**Hand-over note: vegetable cutter for restaurant kitchens**

I spent the day with a catering wholesaler and two of his restaurants. They slice onions, carrots, cucumbers and halved cabbages by hand every morning. They want an electric countertop vegetable cutter, fed by hand, that one cook can run. The wholesaler would take 1,500 a year. It should sell in the middle of the market: solid and clean-looking, but not a showpiece.

What it must do:
- Slice 2 to 4 mm thick, about 200 kg an hour including loading, for up to two hours a day. Other cuts should be possible later.
- Take pieces up to 160 mm across, and long vegetables up to 50 mm thick fed on end. No more than 8 mm may be left uncut.
- Hard roots need about 240 N on the load. A cook gives 150 N at most, with one hand.
- Drop the slices into a 150 mm deep gastronorm pan on the same counter.

Where it stands:
- Within 800 mm long, 320 mm wide and 620 mm high when cutting. Two people carry it, so 35 kg at most.
- 230 V, 50 Hz, 10 A socket.
- Wet counter, salt and acid juice. It is washed by hand every day, and everything that food touches must be reachable without tools.

Safety:
- Openings to ISO 13857.
- The knives stop within 1 s when the cook opens the machine to refill or clean it.
- After a refill it should carry on without a button. After cleaning or a power cut it must wait for the start button.

We have our usual resources: sheet metal, welding, machining and polishing in house, and regular suppliers for castings, forgings, extrusions, plastic and rubber mouldings, springs, heat treatment, coatings, drives and electrical parts.

---

## What the cook's hand and the roots ask for

The cook gives 150 N and the load needs 240 N, so the feed must multiply force by at least 1.6. The cutter must take 160 mm pieces, so the disc is about 200 mm across. The body must stay under 320 mm wide, and a 150 mm pan must pass under the outlet.

## A lever over a sloping hopper

A plate on a straight guide column passes on only the hand's own 150 N. Its carriage must also rise 162 mm above the hopper's rim. Behind the hopper on a 30° deck, that puts the column's top at about 655 mm, over the 620 mm limit.

I choose a lever pivoted on a post behind the hopper. The pusher lies 223 mm from the pivot and the middle of the grip 409 mm, so 150 N becomes 150 × 409/223 = 275 N. The post holds the difference, 125 N.

The deck slopes 30° towards the cook. The hopper leans to the hand and slices run down to the outlet, whose underside is 169 mm above the counter.

The hopper's bore is 185 mm. A tube through the pusher, with a 60 mm bore, takes carrots and cucumbers on end, and a loose push stick follows them down.

## Where the motor goes

At 1,400 rpm, 750 W gives 5.1 N·m. Driven directly, that is 90 N at the knives' mean radius of 56.5 mm. A 4.3 to 1 belt gives about 22 N·m, or 390 N, at 326 rpm. I size the drive for 23 N·m.

A 245 mm motor straight under the disc would reach 223 − 0.866 × 245 = 11 mm above the counter, through the base. Beside the disc it would make the body about 217 + 156 = 373 mm wide. Behind the disc, 168 mm up the slope, it fits a 220 mm body.

A ribbed belt runs in the grooves of a 40 mm steel pulley and on the plain face of a 176 mm aluminium one. The belt wraps about 229° of the large pulley, so that one needs no grooves. This pulley is a cup round the bearing housing, which puts the belt's centre within 1 mm of the lower bearing's. Belt pull therefore hardly bends the shaft.

## A disc that locks itself and lifts off by hand

A central nut would need a tool or a strong wrist. Instead the disc's hub drops over a cross peg and twists 30° down a ramp. Cutting torque seats it, and an upright back stop holds it when the motor brakes.

Two hardened 420 stainless knives stand 3 mm above the disc's face. A cone in the middle wedges food out to them, and a low vane in the hopper, on the cook's left, stops the load from turning with the disc. Below, a plastic ejector sweeps the slices to the outlet.

The stainless shaft is weakest at its 6 mm cross holes in the 16 mm end. The torsion there is about 23,000/548 = 42 MPa, before the notch is counted. Fatigue there, with notch and starting shocks, is to be worked out before release.

## Stopping the pusher 4 mm above the knives

A nylon buffer on the front arm lands on the hopper's rim. Its height is set at assembly, so casting and welding errors in height don't reach the gap. The pusher stops 4 mm above the knives and 7 mm above the disc's face.

The pusher moves on an arc and needs clearance in the hopper. A 177 mm shield above it covers that clearance, with 4 mm all round when the lever is down.

A disc spring at the pivot presses dry plastic bushes and gives about 4 N·m of drag. This slows a falling lever.

A highly stressed place in the lever is the grip's M10 stud: 150 N × 57 mm on an 8.16 mm root is 160 MPa, before the grip's face helps. Its life under repeated pushes, with the thread's notch, must still be calculated.

## Two ways to open, two ways to restart

Raising the lever is a refill; opening the lid is cleaning. A cam in the lever's fork forces a plunger down and opens a safety switch as the pusher reaches the rim. That switch works a second contactor, so the motor carries on when the lever comes down.

A magnet in the lid works a reed switch through the unbroken deck. It drops the first contactor, which only the start button pulls in again. A power cut does the same. The motor has a spring brake that acts when current is lost.

## Castings where shapes are deep, sheet where they are flat

The deck holds the disc well, bearing seats, hinges and outlet. Welded from sheet, it would have many seams in the food area and would need machining after distortion. At 1,500 a year it is a gravity die casting in A356 aluminium, with 5 mm walls and 1° of draft. Stainless would weigh nearly three times as much, against a 35 kg limit.

The arms, post, disc and large pulley are cast in the same alloy; the latch is cast stainless.

The housing and lid are laser-cut, folded and welded 304 sheet, 1.5 and 2 mm thick, which needs no press tools. The base is a flat 1.5 mm sheet. Bends need inside radii of at least the sheet's thickness. The hopper is rolled and welded. The ejector and push stick are moulded in polypropylene, so they need draft and even walls. The grip is bakelite moulded on its stud.

## Bought parts

I buy the IEC 80 brake motor, belt, two sealed 6204-2RS bearings, shaft seal, circlip, switches, contactors, capacitor, suction feet, knobs, bushes and standard screws. Their seats are taken as they come.

## Order of assembly

Weld the housing. Press the upper bearing into the deck, then the shaft with its seal, the spacer and the lower bearing, and fit the circlip. Add pulley, switches, motor and belt, and slide the motor back to tension the belt. Lower the deck onto the housing and screw it from below with a long key. Wire up, then close the base and fit the feet.

Fit ejector and disc. Hinge on the finished lid with its post. Build the lever, pin it to the post, and set drag, buffer and lever switch last.

## Check against the brief

**Size and mass:** met with the lever down, not counting the hood named below. Length is about 715 mm over the grip (730 mm as the lever swings level, of 800 mm allowed), width 276 of 320 mm over the hinge knobs, height 549 of 620 mm and mass 29.9 of 35 kg. Met only just in height at the start of a full load, when the raised grip's guard stands highest. A 68 mm guard would reach about 630 mm, so it is 44 mm across, for 630 − (68 − 44)/2 = 618 mm. That leaves 2 mm for the setting of the lever switch, so the height at which it opens is to be measured. The loose push stick reaches about 700 mm as it enters the tube; a shorter one leaves too much uncut, so I ask the wholesaler whether 620 mm binds it too.

**Pan:** met, with 168 mm under the latch's hook, which hangs lowest over the pan.

**Produce:** met in width, with bores of 185 and 60 mm. A piece taller than about 130 mm holds the lever above its switching point and must be halved, so a whole round one of 160 mm is missed. That stays open until the wholesaler says if halving will do; if not, the hopper must be about 30 mm taller, which takes the raised grip over 620 mm. A half cabbage laid flat rests first on the vane and the cone, so how it feeds is to be tested.

**Slice:** met at 3 mm. Other cuts, 2 and 4 mm among them, need other discs on the same hub, which aren't in the model yet.

**Left uncut:** 7 mm under the plate and the push stick, so met there. Over the vane and cone the plate is cut away, so what stays there is to be tested.

**Force:** met for a load in the middle. It is 275 N with the lever down, and slightly more at the rim if the hand pushes square to the lever. Missed at the hopper's front wall, where a single root gets only 150 × 409/309 = 199 N. 240 N there needs the grip 240 × 309/150 = 494 mm from the pivot, and about 810 mm of length as the lever swings level. Instead the vane and the pusher's slot for it lie on the cook's left. On the right they would hold a single root in front of the spindle; here they stop it behind, with at least 150 × 409/227 = 270 N. Whether the disc carries a root round to there, and the plate feeds it well beside the slot, is to be tested. The lever's weight roughly repays the pivot's drag. Missed in the feed tube, where the stick passes on only the hand's 150 N: the force for one 50 mm root is to be measured, and if it is higher, the stick needs leverage too.

**Output:** to be tested. One load is about 1.7 kg, so 200 kg an hour allows 30 s a load. The motor's heating over two hours is to be tested too.

**Supply:** met, with a 750 W motor and an 8 A fuse on the 10 A socket.

**Stopping within 1 s:** to be tested; I estimate 0.2 s.

**Restarting:** met by the two contactors. Whether the motor starts against a full hopper with the pusher pressed down is to be tested.

**Cleaning without tools:** met. Lid, disc and ejector come off by hand, and the pusher lifts clear. How the bare polished aluminium stands salt and acid juice is to be tested. It does not stand dishwasher detergent, so washing stays by hand. The base's air slots lie 45 mm above the wet counter; a splash test must show that the motor and contactors stay dry.

**ISO 13857:** missed in two places. The outlet is open, with the ejector 61 mm behind its lip. The feed tube is open when its stick is out, with the knives 200 mm below its mouth. I accepted both for free flow and quick feeding, but openings this wide need 850 mm. The motor may run only with a hood shut round the pan and the stick in the tube, each watched by a safety switch; the hood's size and the switches' places are to be worked out, and long vegetables must be cut to fit under the stick. The hood and these two switches are not in the model that follows, and they hold up its release.

**Price:** not costed; needed before release.

Two more weak spots remain. A lever let fall may overshoot by an estimated 1.7 to 1.9 mm. A 2 mm gap would leave as little as 0.1 mm, and steel on running knives could put splinters in the food, so pusher and stick stop 4 mm above the knives, which leaves 3 + 4 = 7 mm uncut. The drag must still be tested on first samples and the pivot never greased. Tensioning the belt means taking off the base, and changing it means lifting out the deck.

design.py (build123d, millimetres) builds the pieces and their assembly, and ends with product, the parts list, where each made piece names the folder of its shop programs. Part 1 of 2:

FILE: design.py
"""Countertop vegetable cutter: 750 W, belt driven, with a hinged lid and a pusher lever."""

from functools import cache
from math import acos, copysign, cos, degrees, pi, radians, sin, sqrt, tan

from build123d import *


UP = (Align.CENTER, Align.CENTER, Align.MIN)
DOWN = (Align.CENTER, Align.CENTER, Align.MAX)
SIDES = (-1, 1)
TIGHT, BEARING_FIT = 0.02, 0.01  # interference of the press fits


def polar(length, angle, start=(0, 0)):
    return Vector(start) + Vector(length, 0).rotate(Axis.Z, angle)


# Housing, measured from the floor under its front wall
WIDTH, SHEET = 220, 1.5
FOOT_H, FOOT_D, FOOT_STEM = 45, 48, 21
FEET = [(x, side * 99) for x in (12, 389) for side in SIDES]
BASE_Z, BASE_L, FRONT_Z = FOOT_H + SHEET, 400, 169
SLOPE = 30
REAR_LEAN, REAR_L = 3.5, 245
TOP_FLANGE, BASE_FLANGE = 18, 22
VENT_W, VENT_PITCH = 4, 10
KEY_HOLE = (13, 8)  # for a long hexagon key to the screws under the deck
GLAND_AT, EARTH_AT, FUSE_AT = (82, 190), (55, 135), (88, 150)  # on the lower rear wall
BASE_SCREWS = [(BASE_L / 2, y) for _, y in FEET[:2]]
CONTACTORS, CONTACTOR_HOLES = [(70, -50), (135, -50)], [(-17.5, -25), (17.5, 25)]
CAPACITOR_AT, BASE_EARTH = (135, 55), (200, 30)
WELD_NUT_HOLE, EARTH_FLANGE, EARTH_STUD_L = 5, 1, 12  # weld nuts DIN 928 M4 and weld studs ISO 13918 M4

# Deck: x up the slope from the spindle, z from the housing's rim
DECK_FRONT, DECK_REAR, DECK_H = -108, 259, 84
CHEEK_KNEE, CHEEK_TIP = -125, -186
WALL, DRAFT, CORNER = 5, 1, 1.5
WELL_R, FLOOR_Z = 103.5, 44
GUIDE_Y, CHUTE_LIP, LEDGE = -34, -160, -152
BOSS_D, BOSS_LOW, BOSS_TOP = 60, 4, 61
BEARING_D, BEARING_W, BEARING_Z = 47, 14, (9, 37)  # bearing 6204-2RS, sealed and greased for life
SEAL_D, SEAL_W = 40, 7  # shaft seal 25 x 40 x 7
CLIP_D, CLIP_T, CLIP_GROOVE = 49.5, 1.75, 1.85  # circlip DIN 472
RIM_SCREWS = [(x, side * 99) for x in (-92, 244) for side in SIDES]
PLATE_SCREWS = [(x, side * y) for x, y in ((120, 78), (230, 60)) for side in SIDES]
TAP_DEPTH = 16
HINGE, LUG_Y, LUG_T = Vector(243, 68), 91.5, 3
KNOB_Y, HINGE_PIN_D, HINGE_PIN_L, HINGE_THREAD, KNOB_STUD = 109, 8, 28, 10, 10
SWITCH_AT, SWITCH_HOLE = Vector(193, 45), 22.5  # 22 mm panel hole
REED_D, REED_L, REED_TOP = 6, 25, 80
LIMIT_D, LIMIT_L, LIMIT_GAP, LIMIT_TRAVEL = 12, 55, 1, 5  # the lever's switch, M12 x 1
DECK_AT = polar(-DECK_FRONT, SLOPE, (0, FRONT_Z))
DECK = Location((DECK_AT.X, 0, DECK_AT.Y), (0, -SLOPE, 0))

# Drive
MOTOR_X, MOTOR_PLATE, TAKE_UP = 168, 5, 7
MOTOR_BOLTS, MOTOR_SPIGOT, MOTOR_SHAFT, MOTOR_SHAFT_L = 100, 80, 19, 40  # IEC 80 B14
SMALL_D, LARGE_D = 40, 176
RIBS, RIB_PITCH, RIB_LAND, RIB_H, RIB_ANGLE, GROOVE_H = 10, 2.34, 0.35, 1.8, 40, 2  # ribbed belt 10 PJ 711
BELT_Z = 5
PULLEY_BORE, PULLEY_LOW, PULLEY_TOP = 18, -33, 31
KEY_W, KEY_L, KEY_Z = 6, 36, -11.5  # key DIN 6885, keyways JS9
JOURNAL_D, COLLAR_D, COLLAR_TOP, SPINDLE_D, SPINDLE_TOP, RUNNING_FIT = 20, 25, 64, 16, 100, 0.05
PEG_D, PEG_L, PEG_Z = 6, 30, (70, 82)

# Cutting parts
DISC_D, DISC_Z, DISC_LOW, DISC_T, DISC_RIM = 200, 98, 74.5, (9, 5), 6
HUB_D, CONE_D, CONE_H, BAYONET, BAYONET_PLAY = 36, 38, 22, 30, 0.2
BAYONET_DROP, OVERRUN, STOP_LOW = 8, 8, 1  # the disc sinks as it twists on; degrees to its back stop, which reaches below the peg's middle
SLICE, KNIFE_T, KNIFE_W, KNIFE_IN, KNIFE_OUT, KNIFE_BEVEL = 3, 2.5, 30, 20, 93, 15
KNIFE_SCREWS = [(x, -23) for x in (30, 57, 84)]
EJECTOR_D, EJECTOR_Z, EJECTOR_WALL, EJECTOR_TOP = 198, 47, 3, DISC_LOW - 0.5
VANE_T, VANE_IN, VANE_H, VANE_PLAY, VANE_SLOT = 5, 45, (6, 32), 3, 19
STICK_D, STICK_COLLAR, STICK_WALL = 58, 72, 3

# Lid, in the deck's frame
LID_W, LID_T, LID_FALL, LID_L = 218, 2, 2, 368
KNEE, NOSE_L, NOSE_FALL, NOSE_SKIRT, LIP, LIP_R = Vector(-116, 117), 101, 30, 24, 15, 8
LID_GAP, LATCH_GAP = 0.5, 1.5
LID_HEEL, SHROUD_D = 83, 2 * (WELL_R + SHEET)
HOPPER_D, HOPPER_T, HOPPER_LOW, HOPPER_TOP = 191, 3, 103, 267
HOPPER_BREAK, HOPPER_CUT, RING_D = -7, 34, 6
RING_R = (HOPPER_D + RING_D) / 2 + 0.15
TOP = Location((KNEE.X, 0, KNEE.Y), (0, LID_FALL, 0))
NOSE = Location((KNEE.X, 0, KNEE.Y), (0, -NOSE_FALL, 0))
LATCH_Y, LATCH_W, LATCH_FROM = -70, 60, 9
LATCH_PIN, LATCH_PIN_D, LATCH_PIN_L = (42.5, 11), 6, 73
SPRING_D, LATCH_WIRE, PLUNGER_WIRE = 9, 0.9, 0.7
LATCH_T, LATCH_SPRING, LATCH_FLOOR, LATCH_SWING, LATCH_BITE, LATCH_PLAY = 3, 20, 20, 10, 3, 1.2
SEAT_X, SEAT_Y, SEAT_D, SEAT_L, LID_MAGNET = 173, -98, 10, 23.5, (6, 3)
POST_X, POST_H, POST_L, POST_W, POST_FLARE = 341, 66, 40, 24, 6
POST_SCREWS, TENON, TENON_H, TENON_PLAY = (-14, 14), (40, 18, 4), 1.5, 0.15
PLUNGER_D, PLUNGER_LOW, PLUNGER_SPRING, PLUNGER_BORE, E_CLIP_T = 6, -76, 20, 12, 0.7
CAM_R, CAM_FLAT, CAM_NOSE, CAM_T, CAM_SLOT = 21.5, 17, 2, 6, 7

# Lever, in the deck's frame
PIVOT_D, BUSH_D, LEVER_SWING = 10, 12, 120
PIVOT_COLLAR, BUSH_L, BUSH_FLANGE, DISC_SPRING_T, DISC_SPRING_H = 16, 7, 1, 1.1, 1.21
ARM_W, ARM_FROM, ARM_LOW, ARM_TOP, ARM_R, ARM_KINK = 20, 85, 239, 268, 86, 155
FORK_W, FORK_FRONT, FORK_REAR, FORK_LOW, FORK_TOP = 44, 195, 251, 138, 210
FORK_GAP, FORK_ROOM, FORK_R, FORK_SHELF = 26.5, 28.5, 21.5, 13
TUBE_X, TUBE_D, TUBE_T, TUBE_TOP = 48, 65, 2.5, 301
TONGUE, SLOT_W, RIB_REAR, ARM_SLOT = 6, 6.2, 88, 120
PUSHER_X, PUSHER_D, PUSHER_T, PUSHER_Z, CONE_PLAY = 4, 172, 5, 105, 4
SHIELD_D, SHIELD_T, SHIELD_Z = 177, 1.5, 138
BUFFER_D, BUFFER_H, BUFFER_STUD, BUFFER_SEAT = 12, 4, 12, 4
BAR_W, BAR_END, BAR_LOW, BAR_TOP, HEEL_X, HEEL_LOW, HEEL_SLOT = 26, -125, 268.5, 297, -16, 235, 260
REAR_SCREWS, FRONT_SCREWS = [(99, 253), (114, 253)], [(-6, 247), (9, 247)]
ARM_HOLE = 6.6  # ISO 273 for M6
GRIP_L, GRIP_D, GRIP_NECK, GUARD_D, GUARD_T = 114, 30, 26, 44, 5
STUD_D, STUD_L, STUD_IN = 10, 120, 15


def on_top(along, depth=0):
    """A point of the side view, behind the lid's knee and under its top."""
    return polar(depth, -90 - LID_FALL, polar(along, -LID_FALL, KNEE))


def on_nose(along, depth=0):
    """A point of the side view, down the lid's nose and under its face."""
    return polar(depth, NOSE_FALL - 90, polar(-along, NOSE_FALL, KNEE))


def xz(point, y=0):
    return Vector(point.X, y, point.Y)


PIVOT, LATCH_AT = on_top(POST_X, -POST_H), on_nose(*LATCH_PIN)
POST = TOP * Pos(POST_X, 0, POST_H)
HOPPER_AXIS = -KNEE.X / cos(radians(LID_FALL))  # along the lid's top
PLUNGER_CLIP, PLUNGER_FOOT = PLUNGER_SPRING - POST_H - LID_T, (POST * Pos(0, 0, PLUNGER_LOW)).position
REED_AT, LIMIT_AT = (on_top(SEAT_X, LID_T + SEAT_L).X, SEAT_Y), (PLUNGER_FOOT.X, 0)
BUSH_FACE = POST_W / 2 + BUSH_FLANGE
GRIP_Z, BUFFER_X = (BAR_LOW + BAR_TOP) / 2, (HOPPER_T - HOPPER_D) / 2
KNIFE_Z = DISC_Z + SLICE - KNIFE_T
RIM_REAR = polar(DECK_REAR, SLOPE, DECK_AT)
SIDE = [Vector(0, BASE_Z), Vector(BASE_L, BASE_Z), polar(REAR_L, SLOPE + REAR_LEAN - 90, RIM_REAR), RIM_REAR, Vector(0, FRONT_Z)]
SIDE_PLANE = Plane.XZ.offset(-WIDTH / 2)


def flange(panel, start, end, angle, outer):
    """The plane of the flange that follows a bend on the panel's edge: x runs from end to start, y away from the bend."""
    a, b = panel.from_local_coords(start), panel.from_local_coords(end)
    inward = panel.z_dir.rotate(Axis((0, 0, 0), a - b), angle)
    return Plane(b + (panel.z_dir - inward) * outer, a - b, inward)


def fold(panel, start, end, angle, t, outer=None):
    """Adds a bend along an edge of the panel, whose metal lies to the left, and gives the flange's plane."""
    a, b, inward, outer = panel.from_local_coords(start), panel.from_local_coords(end), panel.z_dir, outer or 2 * t
    revolve(Face(Wire.make_polygon([a, b, b + inward * t, a + inward * t])), Axis(a + inward * outer, a - b), angle)
    return flange(panel, start, end, angle, outer)


def side_outline(bent):
    """The housing's side, set back by a bend's outer radius on the listed edges."""
    edges = []
    for k, (a, b) in enumerate(zip(SIDE, SIDE[1:] + SIDE[:1])):
        way = (b - a).normalized()
        edges.append(Axis(a + way.rotate(Axis.Z, 90) * 2 * SHEET * (k in bent), way))
    return [edges[k - 1].intersect(edges[k]) for k in range(len(SIDE))]


BENDS = side_outline(range(5))
LOWER_REAR = flange(SIDE_PLANE, BENDS[1], BENDS[2], 90, 2 * SHEET)


def key_hole(screw, wall):
    """Where the axis of a screw under the deck meets a wall."""
    return tuple(wall.to_local_coords((DECK * Pos(*screw)).z_axis.intersect(wall)))[:2]


def housing_half(walls):
    """A side with its two flanges, and the walls {edge: how far it runs past each end of its bend}."""
    with BuildPart() as half:
        with BuildSketch(SIDE_PLANE):
            Polygon(*side_outline([0, 3, *walls]), align=None)
        extrude(amount=SHEET)
        for k, (before, after) in {0: (0, 0), 3: (0, 0), **walls}.items():
            start, end = BENDS[k], BENDS[(k + 1) % 5]
            reach = {0: BASE_FLANGE, 3: TOP_FLANGE}.get(k, WIDTH - SHEET) - 2 * SHEET
            with BuildSketch(fold(SIDE_PLANE, start, end, 90, SHEET)):
                with Locations((-after, 0)):
                    Rectangle((end - start).length + before + after, reach, align=Align.MIN)
            extrude(amount=SHEET)
        with Locations(*[(x, y, BASE_Z) for x, y in FEET]):
            Cylinder(4.5, SHEET, align=UP, mode=Mode.SUBTRACT)
        with Locations(*[(x, y, BASE_Z) for x, y in BASE_SCREWS]):
            Cylinder(WELD_NUT_HOLE / 2, SHEET, align=UP, mode=Mode.SUBTRACT)
        with Locations(*[DECK * Pos(*at) for at in RIM_SCREWS]):
            Cylinder(3.5, SHEET, align=DOWN, mode=Mode.SUBTRACT)
        with BuildSketch(base := Plane.XY.offset(BASE_Z)):
            with Locations(key_hole(RIM_SCREWS[1], base)):
                SlotOverall(*KEY_HOLE)
        extrude(amount=SHEET, mode=Mode.SUBTRACT)
    return half.part


def make_near_housing():
    return mirror(housing_half({4: (1.5, 3)}), Plane.XZ)


def make_far_housing():
    with BuildPart() as housing:
        add(housing_half({1: (1.5, 0.7), 2: (0.7, 2.8)}))
        with BuildSketch(LOWER_REAR):  # this wall overhangs, so that nothing drips into its holes
            with Locations(*[key_hole(at, LOWER_REAR) for at in RIM_SCREWS[2:] + PLATE_SCREWS[2:]]):
                SlotOverall(*KEY_HOLE)
            for (x, y), radius in ((GLAND_AT, 8.2), (FUSE_AT, 6.2)):
                with Locations((x, WIDTH - y)):
                    Circle(radius)
        extrude(amount=SHEET, mode=Mode.SUBTRACT)
    return housing.part


def make_bottom_plate():
    with BuildPart() as plate:
        with BuildSketch():
            with Locations((BASE_L / 2, 0)):
                RectangleRounded(BASE_L, WIDTH - 2, 2)
            with Locations(*FEET, CAPACITOR_AT):
                Circle(4.5, mode=Mode.SUBTRACT)
            with Locations(*CONTACTORS), Locations(*CONTACTOR_HOLES):
                Circle(WELD_NUT_HOLE / 2, mode=Mode.SUBTRACT)
            with Locations(*BASE_SCREWS):
                Circle(2.5, mode=Mode.SUBTRACT)
            with Locations((335, 0)), GridLocations(VENT_PITCH, 70, 9, 2):
                SlotOverall(60, VENT_W, rotation=90, mode=Mode.SUBTRACT)  # air inlet under the motor's fan
            with Locations((65, 40)), GridLocations(VENT_PITCH, 0, 9, 1):
                SlotOverall(80, VENT_W, rotation=90, mode=Mode.SUBTRACT)  # air outlet
        extrude(amount=SHEET)
    return plate.part


def drawn_in(size, height):
    """A size, less the draft over a height."""
    return size - height * tan(radians(DRAFT))


def at_height(piece, z):
    return piece.edges().filter_by_position(Axis.Z, z - 0.01, z + 0.01)


def deck_profile(wall=0, stock=0):
    """The deck from the side, or with a wall the room inside it."""
    top, reach, lean = DECK_H - wall, DECK_FRONT - CHEEK_TIP - 3, tan(radians(REAR_LEAN))
    with BuildSketch(Plane.XZ) as profile:
        Polygon((DECK_FRONT + stock / tan(radians(SLOPE)), -stock), (DECK_REAR - wall + stock * lean, -stock), (DECK_REAR - wall - top * lean, top), (CHEEK_KNEE, top),
                (CHEEK_TIP, top - (CHEEK_KNEE - CHEEK_TIP) * tan(radians(NOSE_FALL))), (DECK_FRONT - reach, reach * tan(radians(SLOPE))), align=None)
        fillet(profile.vertices().group_by(Axis.Y)[-1].sort_by(Axis.X)[-1], 14 - wall)
    return profile.sketch


@cache
def deck_underside():
    """The rooms that the lower die forms: under the nose, under the well and behind it."""
    low, roof, top = -3, FLOOR_Z - WALL, DECK_H - WALL
    plan, inside = Plane.XY.offset(low), 2 * (drawn_in(WIDTH / 2, low) - WALL)
    with BuildPart() as rooms:
        with BuildSketch(plan) as rear:
            Rectangle(DECK_REAR, inside, align=(Align.MIN, Align.CENTER))
            Circle(drawn_in(WELL_R + WALL, DECK_H - low), mode=Mode.SUBTRACT)
            for x, y in PLATE_SCREWS:
                with Locations(Location((x, y), copysign(90, y) if x < MOTOR_X else 0)):
                    Circle(7, mode=Mode.SUBTRACT)
                    Rectangle(40, 3, align=(Align.MIN, Align.CENTER), mode=Mode.SUBTRACT)  # ties the boss to the wall
            with Locations(*[(x + 8, y + copysign(8, y)) for x, y in RIM_SCREWS[2:]]):
                RectangleRounded(30, 30, 7, mode=Mode.SUBTRACT)
            fillet([v for v in rear.vertices() if v.X < WELL_R / 2], 4)
        extrude(amount=top - low, taper=DRAFT)
        extrude(deck_profile(WALL, -low), WIDTH, both=True, mode=Mode.INTERSECT)
        fillet(rooms.edges().group_by(Axis.Z)[-1], CORNER)
        with BuildPart() as front:
            with BuildSketch(plan):
                with Locations((DECK_FRONT + WALL - 1, 0)):
                    Rectangle(2 * WELL_R + 7, inside, align=(Align.MIN, Align.CENTER))
                with Locations(*[(x - 8, y + copysign(8, y)) for x, y in RIM_SCREWS[:2]]):
                    RectangleRounded(30, 30, 7, mode=Mode.SUBTRACT)
                with Locations((DECK_FRONT, 0)):
                    RectangleRounded(100, inside, 5, align=(Align.MAX, Align.CENTER))
            extrude(amount=roof - low, taper=DRAFT)
            fillet(front.edges().group_by(Axis.Z)[-1], CORNER)
        with BuildSketch(Plane.XY.offset(DECK_H)):  # blocks round the hinges
            with Locations(*[(HINGE.X + 4, side * (LUG_Y + 7)) for side in SIDES]):
                RectangleRounded(56, 54, 6)
        extrude(amount=-33, taper=DRAFT, mode=Mode.SUBTRACT)
        with BuildSketch(Plane.XY.offset(top)):
            with Locations(REED_AT, LIMIT_AT):
                Circle(11)
        extrude(amount=-12, taper=2 * DRAFT, mode=Mode.SUBTRACT)
        with BuildSketch(Plane.XY.offset(roof)):
            with PolarLocations(0, 3, 30):
                SlotOverall(2 * WELL_R + 8, 4.5)  # ribs under the floor
        extrude(amount=-6, taper=2 * DRAFT, mode=Mode.SUBTRACT)
        with Locations((0, 0, BOSS_LOW)):
            Cone(BOSS_D / 2 - 1, BOSS_D / 2, roof - BOSS_LOW, align=UP, mode=Mode.SUBTRACT)
            Cone(BEARING_D / 2 - 1, BEARING_D / 2 - 2.5, BEARING_Z[1] + BEARING_W - 1.5 - BOSS_LOW, align=UP)  # cored for the bearings
    return rooms.part


def deck_casting(stock=0):
    floor_r, window_r = drawn_in(WELL_R, DECK_H - FLOOR_Z), drawn_in(WELL_R, DECK_H - FLOOR_Z + WALL)
    with BuildPart() as deck:
        extrude(deck_profile(stock=stock), WIDTH, both=True)
        with BuildSketch(Plane.YZ):  # draft on the sides
            Polygon(*[(side * drawn_in(WIDTH / 2, z), z) for side, z in ((-1, -10), (1, -10), (1, DECK_H), (-1, DECK_H))], align=None)
        extrude(amount=2 * DECK_REAR, both=True, mode=Mode.INTERSECT)
        with BuildSketch(Plane.XY.offset(FLOOR_Z)) as well:  # disc well, outlet and latch bay
            with Locations((-200, -floor_r)):
                Rectangle(200, floor_r + GUIDE_Y - WALL - 1, align=Align.MIN)
            Circle(floor_r + WALL + 1, mode=Mode.SUBTRACT)
            Circle(floor_r)
            with Locations((-200, GUIDE_Y)):
                Rectangle(200, floor_r - GUIDE_Y, align=Align.MIN)
            fillet([v for v in well.vertices() if -150 < v.X < -10], 4)
        extrude(amount=DECK_H, taper=-DRAFT, mode=Mode.SUBTRACT)
        with BuildSketch(Plane.XY.offset(FLOOR_Z - WALL)):  # the opening in the nose
            bay = GUIDE_Y - WALL - 0.5
            Polygon((-200, -window_r), (LEDGE, -window_r), (LEDGE, bay), (CHUTE_LIP, bay), (CHUTE_LIP, window_r), (-200, window_r), align=None)
        extrude(amount=DECK_H, taper=-DRAFT, mode=Mode.SUBTRACT)
        with BuildSketch(Plane.XY.offset(HINGE.Y - 12)):  # slots for the lid's lugs
            with Locations(*[(HINGE.X + 12, side * (LUG_Y + 3.5)) for side in SIDES]):
                SlotOverall(60, 8)
        extrude(amount=DECK_H, taper=-DRAFT, mode=Mode.SUBTRACT)
        with Locations((0, 0, FLOOR_Z)):
            Cone(BOSS_D / 2, BOSS_D / 2 - 1, BOSS_TOP - FLOOR_Z, align=UP)
        fillet([e for e in at_height(deck, FLOOR_Z) if e.bounding_box().max.X > LEDGE + 1], CORNER)
        add(deck_underside(), mode=Mode.SUBTRACT)
    return deck.part


SWITCH = Location((SWITCH_AT.X, -drawn_in(WIDTH / 2, SWITCH_AT.Y), SWITCH_AT.Y), (90 - DRAFT, 0, 0))
HINGE_PINS = [Location(xz(HINGE, side * KNOB_Y), (-90 * side, 0, 0)) for side in SIDES]


def blind(d, depth):
    """A drilled hole along +z, with the drill's point."""
    with BuildPart() as hole:
        Cylinder(d / 2, depth, align=UP)
        with Locations((0, 0, depth)):
            Cone(d / 2, 0, d / 2 / tan(radians(59)), align=UP)
    return hole.part


def tapped(d, core, depth):
    """A blind thread along +z, drilled three pitches deeper."""
    with BuildPart() as hole:
        add(blind(core, depth + 3 * (d - core)))
        Cylinder(d / 2, depth, align=UP)
    return hole.part

def make_deck():
    with BuildPart() as deck:
        add(deck_casting())
        Cylinder((BEARING_D - BEARING_FIT) / 2, BEARING_Z[1] + BEARING_W, align=UP, mode=Mode.SUBTRACT)
        Cylinder(SEAL_D / 2, BOSS_TOP, align=UP, mode=Mode.SUBTRACT)
        with Locations((0, 0, BEARING_Z[0])):
            Cylinder(CLIP_D / 2, CLIP_GROOVE, align=DOWN, mode=Mode.SUBTRACT)
        with Locations(*RIM_SCREWS, *PLATE_SCREWS):
            add(tapped(6, 5, TAP_DEPTH), mode=Mode.SUBTRACT)
        with Locations((*REED_AT, REED_TOP - 20)):
            add(blind(REED_D + 0.1, 20), mode=Mode.SUBTRACT)
        with Locations((*LIMIT_AT, DECK_H)):
            Cylinder(LIMIT_D / 2, 20, align=DOWN, mode=Mode.SUBTRACT)
        with Locations(SWITCH):
            Cylinder(SWITCH_HOLE / 2, 3 * WALL, mode=Mode.SUBTRACT)
        with Locations(*HINGE_PINS):
            Cylinder(HINGE_THREAD / 2, HINGE_PIN_L, mode=Mode.SUBTRACT)
            add(blind(HINGE_PIN_D + 0.1, HINGE_PIN_L + 1), rotation=(180, 0, 0), mode=Mode.SUBTRACT)
    return deck.part


def turned(*profile):
    """A round piece from its half section, as (radius, z)."""
    with BuildPart() as piece:
        with BuildSketch(Plane.XZ):
            Polygon(*profile, align=None)
        revolve(axis=Axis.Z)
    return piece.part


def ring(bore, outside, length):
    return turned((bore / 2, 0), (outside / 2, 0), (outside / 2, length), (bore / 2, length))

def make_motor_plate():
    with BuildPart() as plate:
        with BuildSketch() as outline:
            (x0, y0), (x1, y1) = PLATE_SCREWS[1], PLATE_SCREWS[3]
            Polygon(*[(x - MOTOR_X, side * y) for side, way in ((-1, 1), (1, -1)) for x, y in ((x0 - 16, y0 + 11), (x0 + 16, y0 + 11), (x1 + 16, y1 + 11))[::way]], align=None)
            fillet(outline.vertices(), 6)
            Circle(MOTOR_SPIGOT / 2 + 0.2, mode=Mode.SUBTRACT)
            with PolarLocations(MOTOR_BOLTS / 2, 4, 45):
                Circle(3.3, mode=Mode.SUBTRACT)
            with Locations(*[(x - MOTOR_X, y) for x, y in PLATE_SCREWS]):
                SlotOverall(2 * TAKE_UP + 6, 7, mode=Mode.SUBTRACT)  # to tension the belt
        extrude(amount=MOTOR_PLATE)
    return plate.part


SHAFT = [(PULLEY_BORE / 2 - 1, PULLEY_LOW + 1), (PULLEY_BORE / 2 - 0.01, PULLEY_LOW + 2), (PULLEY_BORE / 2 - 0.01, BEARING_Z[0] + 0.5), (JOURNAL_D / 2 - 0.5, BEARING_Z[0] + 0.5),
         ((JOURNAL_D + BEARING_FIT) / 2, BEARING_Z[0] + 1.5), ((JOURNAL_D + BEARING_FIT) / 2, BEARING_Z[1] + BEARING_W), (COLLAR_D / 2, BEARING_Z[1] + BEARING_W), (COLLAR_D / 2, COLLAR_TOP - 1.5),
         (COLLAR_D / 2 - 0.6, COLLAR_TOP), ((SPINDLE_D - RUNNING_FIT) / 2, COLLAR_TOP), ((SPINDLE_D - RUNNING_FIT) / 2, SPINDLE_TOP - 1), (SPINDLE_D / 2 - 1, SPINDLE_TOP)]
KEYWAY_FLOOR = PULLEY_BORE / 2 - 3.5


def make_shaft():
    with BuildPart() as shaft:
        add(turned((0, PULLEY_LOW + 1), *SHAFT, (0, SPINDLE_TOP)))
        with Locations((0, 0, PULLEY_LOW + 1)):
            add(tapped(6, 5, TAP_DEPTH), mode=Mode.SUBTRACT)
        with BuildSketch(Plane.YZ.offset(KEYWAY_FLOOR)):
            with Locations((0, KEY_Z)):
                SlotOverall(KEY_L, KEY_W, rotation=90)
        extrude(amount=KEY_W, mode=Mode.SUBTRACT)
        with Locations(*[(0, 0, z) for z in PEG_Z]):
            Cylinder((PEG_D - TIGHT) / 2, PEG_L, rotation=(0, 90, 0), mode=Mode.SUBTRACT)
    return shaft.part


SPACER = (JOURNAL_D + 0.2, 28, BEARING_Z[1] - BEARING_Z[0] - BEARING_W)


def make_spacer():
    return ring(*SPACER)


def keyway(bore):
    """Broaches a hub for its key, DIN 6885."""
    Box(bore / 2 + 2.8, KEY_W, 100, align=(Align.MIN, Align.CENTER, Align.CENTER), mode=Mode.SUBTRACT)


PULLEY_HUB, PULLEY_WEB, PULLEY_RIM = 36, (-4, 2), 5


def pulley_blank(stock=0):
    """The large pulley before it is bored; as cast, with stock on the rim and on the hub."""
    hub, rim, (low, high), inner = PULLEY_HUB / 2, LARGE_D / 2, PULLEY_WEB, LARGE_D / 2 - PULLEY_RIM
    return turned((0, PULLEY_LOW - stock), (hub + stock / 2, PULLEY_LOW - stock), (hub + stock, low - 2), (hub + 3, low - 2), (hub + 5, low), (rim + 1.5 * stock, low), (rim + stock / 2, PULLEY_TOP),
                  (inner, PULLEY_TOP), (inner - 1, high + 3), (inner - 4, high), (16, high), (14, high + 2), (13.5 - stock / 10, BEARING_Z[0] + stock), (0, BEARING_Z[0] + stock))


def make_large_pulley():
    with BuildPart() as pulley:
        add(pulley_blank())
        Hole(PULLEY_BORE / 2)
        keyway(PULLEY_BORE)
    return pulley.part


def vees(radius, depth):
    """The belt's row of vees as (radius, z), sunk from a radius."""
    half = (RIB_PITCH - RIB_LAND) / 2
    tip = half - depth * tan(radians(RIB_ANGLE / 2))
    return [(radius - down, BELT_Z + (k + 0.5) * RIB_PITCH + z) for k in range(RIBS) for down, z in ((0, -half), (depth, -tip), (depth, tip), (0, half))]


MOTOR_TOP = MOTOR_SHAFT_L - MOTOR_PLATE + 0.5
MOTOR_NOSE = [(14.5, -MOTOR_PLATE), (14.5, -1), (SMALL_D / 2, 1)]


def make_motor_pulley():
    with BuildPart() as pulley:
        add(turned((MOTOR_SHAFT / 2, -MOTOR_PLATE), *MOTOR_NOSE, *vees(SMALL_D / 2, GROOVE_H), (SMALL_D / 2, MOTOR_TOP), (MOTOR_SHAFT / 2, MOTOR_TOP)))
        keyway(MOTOR_SHAFT)
    return pulley.part


def make_belt():
    large, small = LARGE_D / 2 + RIB_H, SMALL_D / 2
    angle = degrees(acos((large - small) / MOTOR_X))
    with BuildPart() as belt:
        with BuildLine() as path:
            Line(polar(large, angle), polar(small, angle, (MOTOR_X, 0)))
            CenterArc((MOTOR_X, 0), small, angle, -2 * angle)
            Line(polar(small, -angle, (MOTOR_X, 0)), polar(large, -angle))
            CenterArc((0, 0), large, -angle, 2 * angle - 360)
        with BuildSketch(Plane.XZ.rotated((0, 0, angle))):
            ribs = vees(large, RIB_H)
            Polygon(*ribs, (large + 1.5, ribs[-1][1]), (large + 1.5, ribs[0][1]), align=None)
        sweep(path=path.wire())
    return belt.part


def make_ejector():
    bell, t = BOSS_D / 2 + 2, EJECTOR_WALL
    with BuildPart() as ejector:
        add(turned((0, COLLAR_TOP), (bell - 1, COLLAR_TOP), (bell, EJECTOR_Z), (EJECTOR_D / 2, EJECTOR_Z), (EJECTOR_D / 2 - 0.05, EJECTOR_Z + t), (bell + t, EJECTOR_Z + t),
                   (bell + t - 1, COLLAR_TOP + t), (0, COLLAR_TOP + t)))
        with BuildSketch(Plane.XY.offset(EJECTOR_Z + t)):
            with PolarLocations((bell + 1 + EJECTOR_D / 2 - 2) / 2, 2, 90):
                SlotOverall(EJECTOR_D / 2 - bell - 3, t + 0.5)  # paddles
        extrude(amount=EJECTOR_TOP - EJECTOR_Z - t, taper=DRAFT)
        add(turned((bell + 8, EJECTOR_TOP), (EJECTOR_D / 2, EJECTOR_Z + t + 2), (EJECTOR_D / 2, EJECTOR_TOP)), mode=Mode.SUBTRACT)  # they run out, and so shear nothing at the wall
        with BuildSketch(Plane.XY.offset(COLLAR_TOP + t)):
            Circle(SPINDLE_D / 2 + t + 0.7)
            RectangleRounded(PEG_L + 2 * t + 2, PEG_D + 2 * t + 1.4, t)
        extrude(amount=EJECTOR_TOP - COLLAR_TOP - t, taper=DRAFT)
        fillet([e for e in at_height(ejector, EJECTOR_Z + t) + at_height(ejector, COLLAR_TOP) if e.length < pi * EJECTOR_D - 1], 0.8)
        with BuildSketch(Plane.XY.offset(COLLAR_TOP)):  # passes over the shaft and its pegs
            Circle(SPINDLE_D / 2 + 0.15)
            Rectangle(PEG_L + 1, PEG_D + 0.3)
        extrude(amount=EJECTOR_TOP - COLLAR_TOP, taper=-DRAFT / 2, mode=Mode.SUBTRACT)
    return ejector.part


SLOT_R = PEG_D / 2 + BAYONET_PLAY
ENTRY_IN = polar(sqrt((SPINDLE_D / 2) ** 2 - SLOT_R**2), -BAYONET, polar(SLOT_R, 90 - BAYONET)).Y
ENTRY_OUT, BACK_STOP = (polar(PEG_L / 2 + 0.5, -turn, polar(SLOT_R, -90 - turn)).Y for turn in (BAYONET, OVERRUN))


def disc_casting(stock=0):
    """Its cone wedges food from the middle out to the knives, and its rim stands as high as they do."""
    rim, edge, under, mouth = DISC_D / 2, DISC_Z + SLICE, DISC_Z - DISC_T[0], -BAYONET_DROP - SLOT_R / 2
    with BuildPart() as disc:
        with BuildSketch(Plane.XZ) as section:
            Polygon((0, DISC_LOW - stock), (HUB_D / 2, DISC_LOW - stock), (HUB_D / 2, under), (rim, DISC_Z - DISC_T[1]), (rim, edge), (rim - DISC_RIM + 0.5, edge), (rim - DISC_RIM - 0.5, DISC_Z),
                    (CONE_D / 2, DISC_Z), (CONE_D / 2, edge), (1.5, DISC_Z + CONE_H), (0, DISC_Z + CONE_H), align=None)
            fillet(section.vertices().sort_by_distance((HUB_D / 2, under))[0], 3)
            fillet([v for v in section.vertices() if v.X > rim / 2 or v.Y == DISC_Z], 0.9)
        revolve(axis=Axis.Z)
        for turn in (0, 180):
            with Locations(Rot(0, 0, turn)):
                with Locations((KNIFE_IN, -KNIFE_W - 0.3, KNIFE_Z)):  # the knife's seat
                    Box(KNIFE_OUT - KNIFE_IN + 0.3, KNIFE_W, SLICE, align=Align.MIN, mode=Mode.SUBTRACT)
                    Box(KNIFE_OUT - KNIFE_IN + 0.3, KNIFE_W - 8, 2, align=(Align.MIN, Align.MIN, Align.MAX))
            across = Plane.YZ.rotated((0, 0, turn))
            with BuildSketch(across.offset(KNIFE_IN + 1)):
                Polygon((6, KNIFE_Z), (-10, KNIFE_Z), (-10, KNIFE_Z - 1), (-19, under + 1), (-19, under - 1), (6, under - 1), align=None)  # the slices' way out
            extrude(amount=KNIFE_OUT - KNIFE_IN - 1, mode=Mode.SUBTRACT)
            with BuildSketch(across.offset(SPINDLE_D / 4)):  # bayonet: the ramp draws the disc down, the peg drives in the round end, and brakes on the upright back stop
                with Locations((0, PEG_Z[1])):
                    Polygon((ENTRY_OUT, mouth), (ENTRY_IN, mouth), polar(SLOT_R, -BAYONET), (0, SLOT_R), (BACK_STOP, SLOT_R), (BACK_STOP, -STOP_LOW), (ENTRY_OUT, SLOT_R - BAYONET_DROP), align=None)
                    Circle(SLOT_R)
            extrude(amount=HUB_D / 2, mode=Mode.SUBTRACT)
    return disc.part


KNIFE_HOLES = [(side * x, side * y, KNIFE_Z) for side in SIDES for x, y in KNIFE_SCREWS]


def make_disc():
    """Stands on the shaft's end, and comes off its peg only when it is lifted and twisted by hand."""
    with BuildPart() as disc:
        add(disc_casting())
        Cylinder(SPINDLE_D / 2, SPINDLE_TOP, align=UP, mode=Mode.SUBTRACT)
        with Locations(*KNIFE_HOLES):
            Cylinder(1.5, DISC_T[0] + 1, align=DOWN, mode=Mode.SUBTRACT)
    return disc.part


def make_knife():
    with BuildPart() as knife:
        with BuildSketch(Plane.YZ.offset(KNIFE_IN)):
            Polygon((0, KNIFE_T), (-KNIFE_W, KNIFE_T), (-KNIFE_W, 0), (-KNIFE_T / tan(radians(KNIFE_BEVEL)), 0), align=None)
        extrude(amount=KNIFE_OUT - KNIFE_IN)
        with Locations(*[(x, y, KNIFE_T) for x, y in KNIFE_SCREWS]):
            CounterSinkHole(1.7, 3.4, counter_sink_angle=90)
    return knife.part


def make_vane():
    """Stops the food from going round with the disc, and is low enough to lie under a whole cabbage."""
    wall = -sqrt((HOPPER_D / 2 - HOPPER_T) ** 2 - (VANE_T / 2) ** 2)
    with BuildPart() as vane:
        with BuildSketch() as outline:
            Polygon((wall, 0), (-VANE_IN, 0), (-VANE_IN, VANE_H[0]), (wall, VANE_H[1]), align=None)
            fillet(outline.vertices().group_by(Axis.X)[-1], 2.5)
        extrude(amount=VANE_T)
    return vane.part


def make_push_stick():
    """Stands on its collar, which stops it in the feed tube at the pusher's level."""
    t, r, tip = STICK_WALL, STICK_D / 2, STICK_WALL + TUBE_TOP - PUSHER_Z
    with BuildPart() as stick:
        with BuildSketch(Plane.XZ) as section:
            Polygon((r - t, 0), (STICK_COLLAR / 2, 0), (STICK_COLLAR / 2 - 0.1, t), (r, t), (r - 2, tip), (0, tip), (0, tip - t), (r - 2 - t, tip - t), align=None)
            fillet([v for v in section.vertices() if 0 < v.X < r + 1 and v.Y > 0], 1)
        revolve(axis=Axis.Z)
    return stick.part


LID_PLANE = Plane(xz(KNEE), xz(polar(1, -LID_FALL)), xz(polar(1, -90 - LID_FALL)))


def lid_sheet():
    r, half, angle = 2 * LID_T, LID_W / 2 - 2 * LID_T, NOSE_FALL + LID_FALL
    knee, rear = r * tan(radians(angle / 2)), LID_L - r * tan(radians(45 - LID_FALL / 2))
    rear_x, elbow = on_top(LID_L).X, Vector(CHEEK_KNEE - LID_GAP, DECK_H + LID_GAP)
    with BuildPart() as lid:
        with BuildSketch(LID_PLANE):
            with Locations((knee, 0)):
                Rectangle(rear - knee, 2 * half, align=(Align.MIN, Align.CENTER))
            with Locations((HOPPER_AXIS + LID_T / 2 * tan(radians(LID_FALL)), 0)):
                Circle(HOPPER_D / 2 + 0.2, mode=Mode.SUBTRACT)
            with Locations((POST_X, 0)):  # locates the post
                RectangleRounded(TENON[0] + TENON_PLAY, TENON[1] + TENON_PLAY, TENON[2], mode=Mode.SUBTRACT)
        extrude(amount=LID_T)
        with BuildSketch(fold(LID_PLANE, (rear, -half), (rear, half), 90 - LID_FALL, LID_T)):
            with Locations((half, 0)):
                Rectangle(LID_W - 2 * LID_T - 1.6, on_top(rear, r).Y - LID_HEEL, align=(Align.CENTER, Align.MIN))
        extrude(amount=LID_T)
        nose, length = fold(LID_PLANE, (knee, half), (knee, -half), angle, LID_T), NOSE_L - LIP_R - knee
        with BuildSketch(nose):
            Rectangle(2 * half, length, align=Align.MIN)
            with Locations((half - LATCH_Y, length + LATCH_FROM - knee)):
                RectangleRounded(LATCH_W + 2 * LID_GAP, 2 * length, 4, mode=Mode.SUBTRACT)
        extrude(amount=LID_T)
        for start, end in ((0, half - LATCH_Y - LATCH_W / 2 - LID_GAP), (half - LATCH_Y + LATCH_W / 2 + LID_GAP, 2 * half)):  # the lip, each side of the latch
            with BuildSketch(fold(nose, (end, length), (start, length), 90, LID_T, LIP_R)):
                Rectangle(end - start, LIP - LIP_R, align=Align.MIN)
            extrude(amount=LID_T)
        for side in SIDES:
            fold(LID_PLANE, *[(x, side * half) for x in (knee + 0.3, rear)[::-side]], 90, LID_T)
            fold(nose, *[(half + side * half, y) for y in (0.3, length)[::side]], 90, LID_T)
            with BuildSketch(Plane.XZ.offset(side * (LID_W - LID_T) / 2)) as skirts:  # the slits at knee and lip, drawn open, are welded shut with the hopper
                Polygon(on_nose(knee + 0.3, r), on_nose(NOSE_L, r), on_nose(NOSE_L, LIP), on_nose(NOSE_L - 5, NOSE_SKIRT), elbow, align=None)
                fillet(skirts.vertices().sort_by(Axis.X)[:2], 4)
                Polygon(on_top(knee + 0.3, r), elbow + Vector(0.6, 0), (rear_x, DECK_H + LID_GAP), on_top(LID_L + r * tan(radians(LID_FALL)), r), align=None)
            extrude(amount=LID_T / 2, both=True)
    return lid.part


def make_lid():
    with BuildPart() as lid:
        add(lid_sheet())
        with Locations(Location(xz(LATCH_AT, -LID_W / 2), (90, 0, 0))):
            CounterSinkHole(1.7, 3.4, 2 * LID_T, 90)
    return lid.part


def make_shroud():
    """Seats the lid on the rim of the well, closes the chamber round the disc and hides the knives from the chute."""
    with BuildPart() as shroud:
        with Locations((0, 0, DECK_H)):
            add(ring(2 * WELL_R, SHROUD_D, KNEE.Y - DECK_H))
        split(bisect_by=LID_PLANE.offset(LID_T))
    return shroud.part


def make_hopper():
    r = HOPPER_D / 2
    with BuildPart() as trim:
        with BuildSketch(Plane.XZ):
            Polygon((-2 * r, HOPPER_LOW), polar(2 * r, 0, (0, HOPPER_LOW)), polar(2 * r, -HOPPER_CUT, (HOPPER_BREAK, HOPPER_TOP)), (HOPPER_BREAK, HOPPER_TOP), (-2 * r, HOPPER_TOP), align=None)
        extrude(amount=2 * r, both=True)
    skin = Solid.make_cylinder(r, 2 * HOPPER_TOP).faces().filter_by(GeomType.CYLINDER)[0] & trim.part
    with BuildPart() as hopper:
        thicken(skin.faces(), -HOPPER_T)
    return hopper.part


def make_hopper_ring():
    with BuildPart() as bead:
        Torus(RING_R, RING_D / 2)
    return bead.part


def make_hinge_bracket():
    """Under the lid's top, with z downward."""
    t, pin = LUG_T, LID_PLANE.to_local_coords(xz(HINGE)) - Vector(POST_X, 0, LID_T)
    front, rear, half = -23, LID_L - POST_X - 2 * LID_T - 0.5, LUG_Y - LUG_T
    with BuildPart() as bracket:
        with BuildSketch():
            Polygon((front, -half), (rear, -half), (rear, half), (front, half), align=None)
            Circle(PLUNGER_D / 2 + 0.7, mode=Mode.SUBTRACT)
            with Locations(*[(x, 0) for x in POST_SCREWS]):
                Circle(3.3, mode=Mode.SUBTRACT)
        extrude(amount=t)
        for side in SIDES:
            fold(Plane.XY, *[(x, side * half) for x in (front, rear)[::-side]], 90, t)
            with BuildSketch(Plane.XZ.offset(side * (LUG_Y + t / 2))):
                Polygon((front, 2 * t), (rear, 2 * t), (rear, pin.Z), (pin.X - 9, pin.Z), (pin.X - 9, 16), (front, 16), align=None)
                with Locations((pin.X, pin.Z)):
                    Circle(9)
                    Circle(HINGE_PIN_D / 2 + 0.15, mode=Mode.SUBTRACT)
            extrude(amount=t / 2, both=True)
    return bracket.part


HINGE_TIP = [(2, -HINGE_PIN_L), (HINGE_PIN_D / 2, 3 - HINGE_PIN_L), (HINGE_PIN_D / 2, -HINGE_THREAD), (HINGE_THREAD / 2, 1 - HINGE_THREAD)]


def make_hinge_pin():
    """From the knob's face. It screws into the deck's wall; its point finds the lug and lies in the deck beyond it."""
    return turned((0, -HINGE_PIN_L), *HINGE_TIP, (HINGE_THREAD / 2, 0), (2.3, 0), (2.3, 2), (3, 2), (3, KNOB_STUD - 0.8), (2.2, KNOB_STUD), (0, KNOB_STUD))


def make_magnet_seat():
    d, h = LID_MAGNET
    return turned((0, 0), (SEAT_D / 2, 0), (SEAT_D / 2, SEAT_L), (d / 2 + 0.05, SEAT_L), (d / 2 + 0.05, SEAT_L - h), (0, SEAT_L - h))


def make_latch_bracket():
    """Carries the latch's pin and spring; x runs up the nose, z out of it."""
    wall, floor = LATCH_Y + LATCH_W / 2 + LID_T + 1, Plane.XY.offset(-LATCH_FLOOR - LID_T)
    rear, front = -LATCH_SPRING + 10, -LATCH_SPRING - 11
    with BuildPart() as bracket:
        with BuildSketch(floor):
            Polygon((front, LID_T - LID_W / 2), (rear, LID_T - LID_W / 2), (rear, wall - 2 * LID_T), (front, wall - 2 * LID_T), align=None)
        extrude(amount=LID_T)
        fold(floor, (rear, wall - 2 * LID_T), (front, wall - 2 * LID_T), 90, LID_T)
        with BuildSketch(Plane.XZ.offset(-wall)):
            with Locations((rear, -LID_T)):
                Rectangle(rear + LATCH_PIN[0], LATCH_FLOOR - 2 * LID_T, align=Align.MAX)
            with Locations((-LATCH_PIN[0], -LATCH_PIN[1])):
                Circle(1.5 * LATCH_PIN_D)
                Circle(LATCH_PIN_D / 2 + 0.15, mode=Mode.SUBTRACT)
        extrude(amount=LID_T)
    return bracket.part


LATCH_ARM = LATCH_PIN[0] - LATCH_SPRING

def make_latch():
    """About its pin, with x up the nose."""
    top, rear, front = LATCH_PIN[1], LATCH_PIN[0] - LATCH_FROM - LATCH_GAP, LATCH_PIN[0] - NOSE_L
    tip = (top - LATCH_FLOOR + 3 + LATCH_ARM * sin(radians(LATCH_SWING))) / cos(radians(LATCH_SWING))
    edge, barb = LEDGE - LATCH_AT.X, FLOOR_Z - WALL - LATCH_PLAY - LATCH_AT.Y
    with BuildPart() as latch:
        with BuildSketch(Plane.XZ) as flap:
            Polygon((rear, top), (front, top), (front, top - LIP), (front + LATCH_T, top - LIP), (front + LATCH_T, top - LATCH_T), (rear, top - LATCH_T), align=None)
            for corner, radius in (((front, top), LIP_R), ((front + LATCH_T, top - LATCH_T), LIP_R - LATCH_T)):
                fillet(flap.vertices().sort_by_distance(corner)[0], radius)
        extrude(amount=LATCH_W / 2, both=True)
        fillet(latch.edges().filter_by(Axis.Z).group_by(Axis.X)[-1], 3.5)
        with Locations((rear + 1, 0, top - LID_T)):
            Box(12, LATCH_W - 20, LATCH_T, align=DOWN)  # rests under the lid
        with BuildSketch(Plane.XZ):  # boss and hook
            Circle(7)
            Rectangle(14, top - 1, align=(Align.CENTER, Align.MIN))
        extrude(amount=LATCH_W / 4, both=True)
        with BuildSketch(Plane.XZ):
            hook = [(-6, 0), (edge - 8, barb - 9), (edge - 1, barb - 9), (edge + LATCH_BITE, barb - 1), (edge + LATCH_BITE, barb), (edge - LATCH_PLAY, barb), (edge - LATCH_PLAY, barb + 10), (5, 0)]
            Polygon(*[Vector(p).rotate(Axis.Z, -NOSE_FALL) for p in hook], align=None)
        extrude(amount=5, both=True)
        with Locations((LATCH_ARM, 0, tip)):  # guides the spring and stops the swing
            Sphere(3, rotation=(0, 0, 90))
            Cylinder(3, top - 1 - tip, align=UP, rotation=(0, 0, 90))
        Cylinder(LATCH_PIN_D / 2 + 0.1, LATCH_W, rotation=(90, 0, 0), mode=Mode.SUBTRACT)
    return latch.part


def make_latch_pin():
    with BuildPart() as pin:
        Cylinder(LATCH_PIN_D / 2, LATCH_PIN_L, align=UP)
        chamfer(pin.edges().filter_by(GeomType.CIRCLE), 0.4)
        add(tapped(3, 2.5, 8), mode=Mode.SUBTRACT)
    return pin.part


def make_latch_spring():
    return ring(SPRING_D - 2 * LATCH_WIRE, SPRING_D, LATCH_FLOOR - LATCH_T)


def post_casting():
    """About the pivot, standing on z = -POST_H."""
    toe = 3 - POST_H
    with BuildPart() as post:
        for plane, size, mode in ((Plane.XZ, POST_L, Mode.ADD), (Plane.YZ, POST_W, Mode.INTERSECT)):
            with BuildSketch(plane):
                with Locations((0, -POST_H)):
                    Rectangle(size + 2 * POST_FLARE, 3 + POST_FLARE, align=(Align.CENTER, Align.MIN))
                    Rectangle(size, POST_H if mode == Mode.ADD else 2 * POST_H, align=(Align.CENTER, Align.MIN))
                with Locations(*[(side * (size / 2 + POST_FLARE), toe + POST_FLARE) for side in SIDES]):
                    Circle(POST_FLARE, mode=Mode.SUBTRACT)
                Circle(size / 2)
            extrude(amount=POST_L, both=True, mode=mode)
    return post.part

def make_post():
    foot = -POST_H - TENON_H
    with BuildPart() as post:
        add(post_casting())
        with BuildSketch(Plane.XY.offset(foot)):  # tenon in the lid
            RectangleRounded(*TENON)
        extrude(amount=TENON_H)
        Cylinder((BUSH_D - TIGHT) / 2, 2 * POST_W, rotation=(90, 0, 0), mode=Mode.SUBTRACT)
        with Locations(*[(x, 0, foot) for x in POST_SCREWS]):
            add(tapped(6, 5, TAP_DEPTH), mode=Mode.SUBTRACT)
        with Locations((0, 0, -CAM_R - 1)):  # room for the interlock's cam and plunger
            Box(2 * POST_L, CAM_SLOT, POST_H, align=UP, mode=Mode.SUBTRACT)
            Cylinder(PLUNGER_D / 2 + 0.15, POST_H, align=DOWN, mode=Mode.SUBTRACT)
        with Locations((0, 0, PLUNGER_CLIP + E_CLIP_T)):
            Cylinder(PLUNGER_BORE / 2, POST_H, align=DOWN, mode=Mode.SUBTRACT)
    return post.part


PLUNGER_TOP = -CAM_FLAT - 0.05


def make_plunger():
    r, groove = PLUNGER_D / 2, PLUNGER_CLIP + E_CLIP_T + 0.05
    with BuildPart() as plunger:
        with BuildSketch(Plane.XZ):
            with BuildLine():
                Polyline((0, PLUNGER_TOP), (0, PLUNGER_LOW), (r, PLUNGER_LOW), (r, PLUNGER_CLIP), (2.5, PLUNGER_CLIP), (2.5, groove), (r, groove), (r, PLUNGER_TOP - r))
                CenterArc((0, PLUNGER_TOP - r), r, 0, 90)
            make_face()
        revolve(axis=Axis.Z)
    return plunger.part


CAM_FRONT, CAM_TOP, CAM_BORE = 0.2 - FORK_ROOM, FORK_SHELF - 0.2, PIVOT_D + 0.2


def make_cam():
    """Turns with the fork, in whose corner it lies. As the lever rises it forces the plunger down, which forces the switch open."""
    with BuildPart() as cam:
        with BuildSketch() as outline:
            Circle(CAM_R)
            Rectangle(-CAM_FRONT, 2 * CAM_R, align=(Align.MAX, Align.CENTER))
            with Locations((0, CAM_TOP)):
                Rectangle(4 * CAM_R, CAM_TOP + CAM_FLAT, align=(Align.CENTER, Align.MAX), mode=Mode.INTERSECT)
            fillet(outline.vertices().sort_by_distance((CAM_R, -CAM_FLAT))[0], CAM_NOSE)
            Circle(CAM_BORE / 2, mode=Mode.SUBTRACT)
        extrude(amount=CAM_T)
    return cam.part


def make_plunger_spring():
    return ring(SPRING_D - 2 * PLUNGER_WIRE, SPRING_D, PLUNGER_SPRING)


PIVOT_SEAT, PIVOT_THREAD = FORK_W / 2 + DISC_SPRING_H, 11
PIVOT_ENDS = (-FORK_W / 2 - PIVOT_THREAD, PIVOT_SEAT + PIVOT_THREAD)


def make_pivot_pin():
    """Its collar bears on the bush and holds the near nut clear of its cheek, so that the far nut sets the lever's drag."""
    r, collar, (far, near) = (PIVOT_D - RUNNING_FIT) / 2, (PIVOT_COLLAR - RUNNING_FIT) / 2, PIVOT_ENDS
    return turned((0, far), (3.8, far), (r, far + 1.2), (r, BUSH_FACE), (collar - 0.4, BUSH_FACE), (collar, BUSH_FACE + 0.4), (collar, PIVOT_SEAT), (3.9, PIVOT_SEAT), (3.9, PIVOT_SEAT + 2.5),
                  (PIVOT_D / 2, PIVOT_SEAT + 2.5), (PIVOT_D / 2, near - 1.2), (3.8, near), (0, near))


def fork_hollow():
    """The room for the post. Its far cheek lies on the bush, and its roof stops the raised lever."""
    roof, low = LEVER_SWING - LID_FALL, FORK_LOW - PIVOT.Y - 1
    touch = polar(POST_L / 2, roof)
    with BuildPart() as hollow:
        with BuildSketch(Plane.XZ.offset(-BUSH_FACE)):
            with Locations(PIVOT):
                Circle(FORK_R)
                Polygon((-FORK_ROOM, low), (40, low), polar(55, roof - 90, touch), touch, (-FORK_R / 2, FORK_SHELF), (-FORK_ROOM, FORK_SHELF), align=None)
        extrude(amount=FORK_GAP)
        fillet([e for e in hollow.faces().filter_by(Plane.XZ).edges() if e.center().Z > FORK_LOW], 0.8)
    return hollow.part


def rear_arm_casting():
    with BuildPart() as arm:
        with BuildSketch(Plane.XZ) as side:
            Polygon((ARM_FROM, ARM_TOP), (ARM_FROM, ARM_LOW), (ARM_KINK, ARM_LOW), (FORK_FRONT, FORK_TOP), (FORK_FRONT, FORK_LOW), (FORK_REAR, FORK_LOW), (FORK_REAR, ARM_TOP), align=None)
            for corner, radius in (((FORK_REAR, ARM_TOP), ARM_R), ((FORK_FRONT, FORK_TOP), 25), ((ARM_KINK, ARM_LOW), 12), ((FORK_REAR, FORK_LOW), 3)):
                fillet(side.vertices().sort_by_distance(corner)[0], radius)
        extrude(amount=FORK_W / 2, both=True)
        with BuildSketch(Plane.YZ) as front:
            half = [(FORK_W / 2, FORK_LOW), (FORK_W / 2, FORK_TOP), (ARM_W / 2, FORK_TOP + 7), (ARM_W / 2, ARM_TOP)]
            Polygon(*half, *[(-y, z) for y, z in half[::-1]], align=None)
            fillet([v for v in front.vertices() if FORK_LOW < v.Y < ARM_TOP], 4)
        extrude(amount=FORK_REAR, mode=Mode.INTERSECT)
        sides = arm.faces().filter_by(Plane.XZ)
        fillet([e for e in sides.edges() if e.center().X > ARM_FROM + 1 and e.bounding_box().size.Z + (e.center().Z > ARM_LOW - 1) > 0.1], 1.5)
        add(fork_hollow(), mode=Mode.SUBTRACT)
    return arm.part


def arm_screw_holes(screws, width):
    """Drills and countersinks an arm from its near side, for ISO 10642 M6."""
    with Locations(*[Location((x, -width / 2, z), (90, 0, 0)) for x, z in screws]):
        CounterSinkHole(ARM_HOLE / 2, 6.75, 2 * width, 90)


def make_rear_arm():
    with BuildPart() as arm:
        add(rear_arm_casting())
        with Locations((ARM_SLOT, -TONGUE / 2, ARM_LOW)):
            Box(ARM_SLOT, SLOT_W, ARM_R, align=(Align.MAX, Align.MIN, Align.CENTER), mode=Mode.SUBTRACT)
        with Locations(Location(xz(PIVOT), (90, 0, 0))):
            Cylinder(PIVOT_D / 2, FORK_W, mode=Mode.SUBTRACT)
            Cylinder(PIVOT_COLLAR / 2, FORK_W, align=UP, mode=Mode.SUBTRACT)
        arm_screw_holes(REAR_SCREWS, ARM_W)
    return arm.part


def front_arm_casting():
    with BuildPart() as arm:
        with BuildSketch(Plane.XZ) as side:
            Polygon((BAR_END, BAR_TOP), (BAR_END, BAR_LOW), (HEEL_X, BAR_LOW), (HEEL_X, HEEL_LOW), (TUBE_X, HEEL_LOW), (TUBE_X, BAR_TOP), align=None)
            fillet(side.vertices().sort_by_distance((HEEL_X, BAR_LOW))[0], 5)
        extrude(amount=BAR_W / 2, both=True)
        fillet(arm.edges().filter_by(Axis.X).group_by(Axis.Z)[-1], 6)
        fillet([e for e in arm.edges() if abs(e.center().Y) > BAR_W / 2 - 0.1 and e.center().X < HEEL_X + 0.1 and e.center().Z < BAR_LOW + 0.1], 2)
        with Locations((TUBE_X, 0, HEEL_LOW)):  # its saddle bears on the feed tube
            Cylinder(TUBE_D / 2, TUBE_TOP, align=UP, mode=Mode.SUBTRACT)
    return arm.part


def make_front_arm():
    with BuildPart() as arm:
        add(front_arm_casting())
        with Locations((0, -TONGUE / 2, HEEL_SLOT)):
            Box(TUBE_D, SLOT_W, BAR_W + 5, align=(Align.CENTER, Align.MIN, Align.MAX), mode=Mode.SUBTRACT)
        arm_screw_holes(FRONT_SCREWS, BAR_W)
        with Locations(Location((BAR_END, 0, GRIP_Z), (0, 90, 0))):
            add(tapped(STUD_D, 8.5, STUD_IN + 2), mode=Mode.SUBTRACT)
        with Locations((BUFFER_X, 0, BAR_LOW)):  # the buffer sets the pusher's height; without it the arm meets the rim before the pusher meets the knives
            Cylinder(BUFFER_D / 2 + 0.5, BUFFER_SEAT, align=UP, mode=Mode.SUBTRACT)
            add(tapped(6, 5, BUFFER_SEAT + BUFFER_STUD + 2), mode=Mode.SUBTRACT)
    return arm.part


def make_feed_tube():
    return ring(TUBE_D - 2 * TUBE_T, TUBE_D, TUBE_TOP - PUSHER_Z - PUSHER_T)
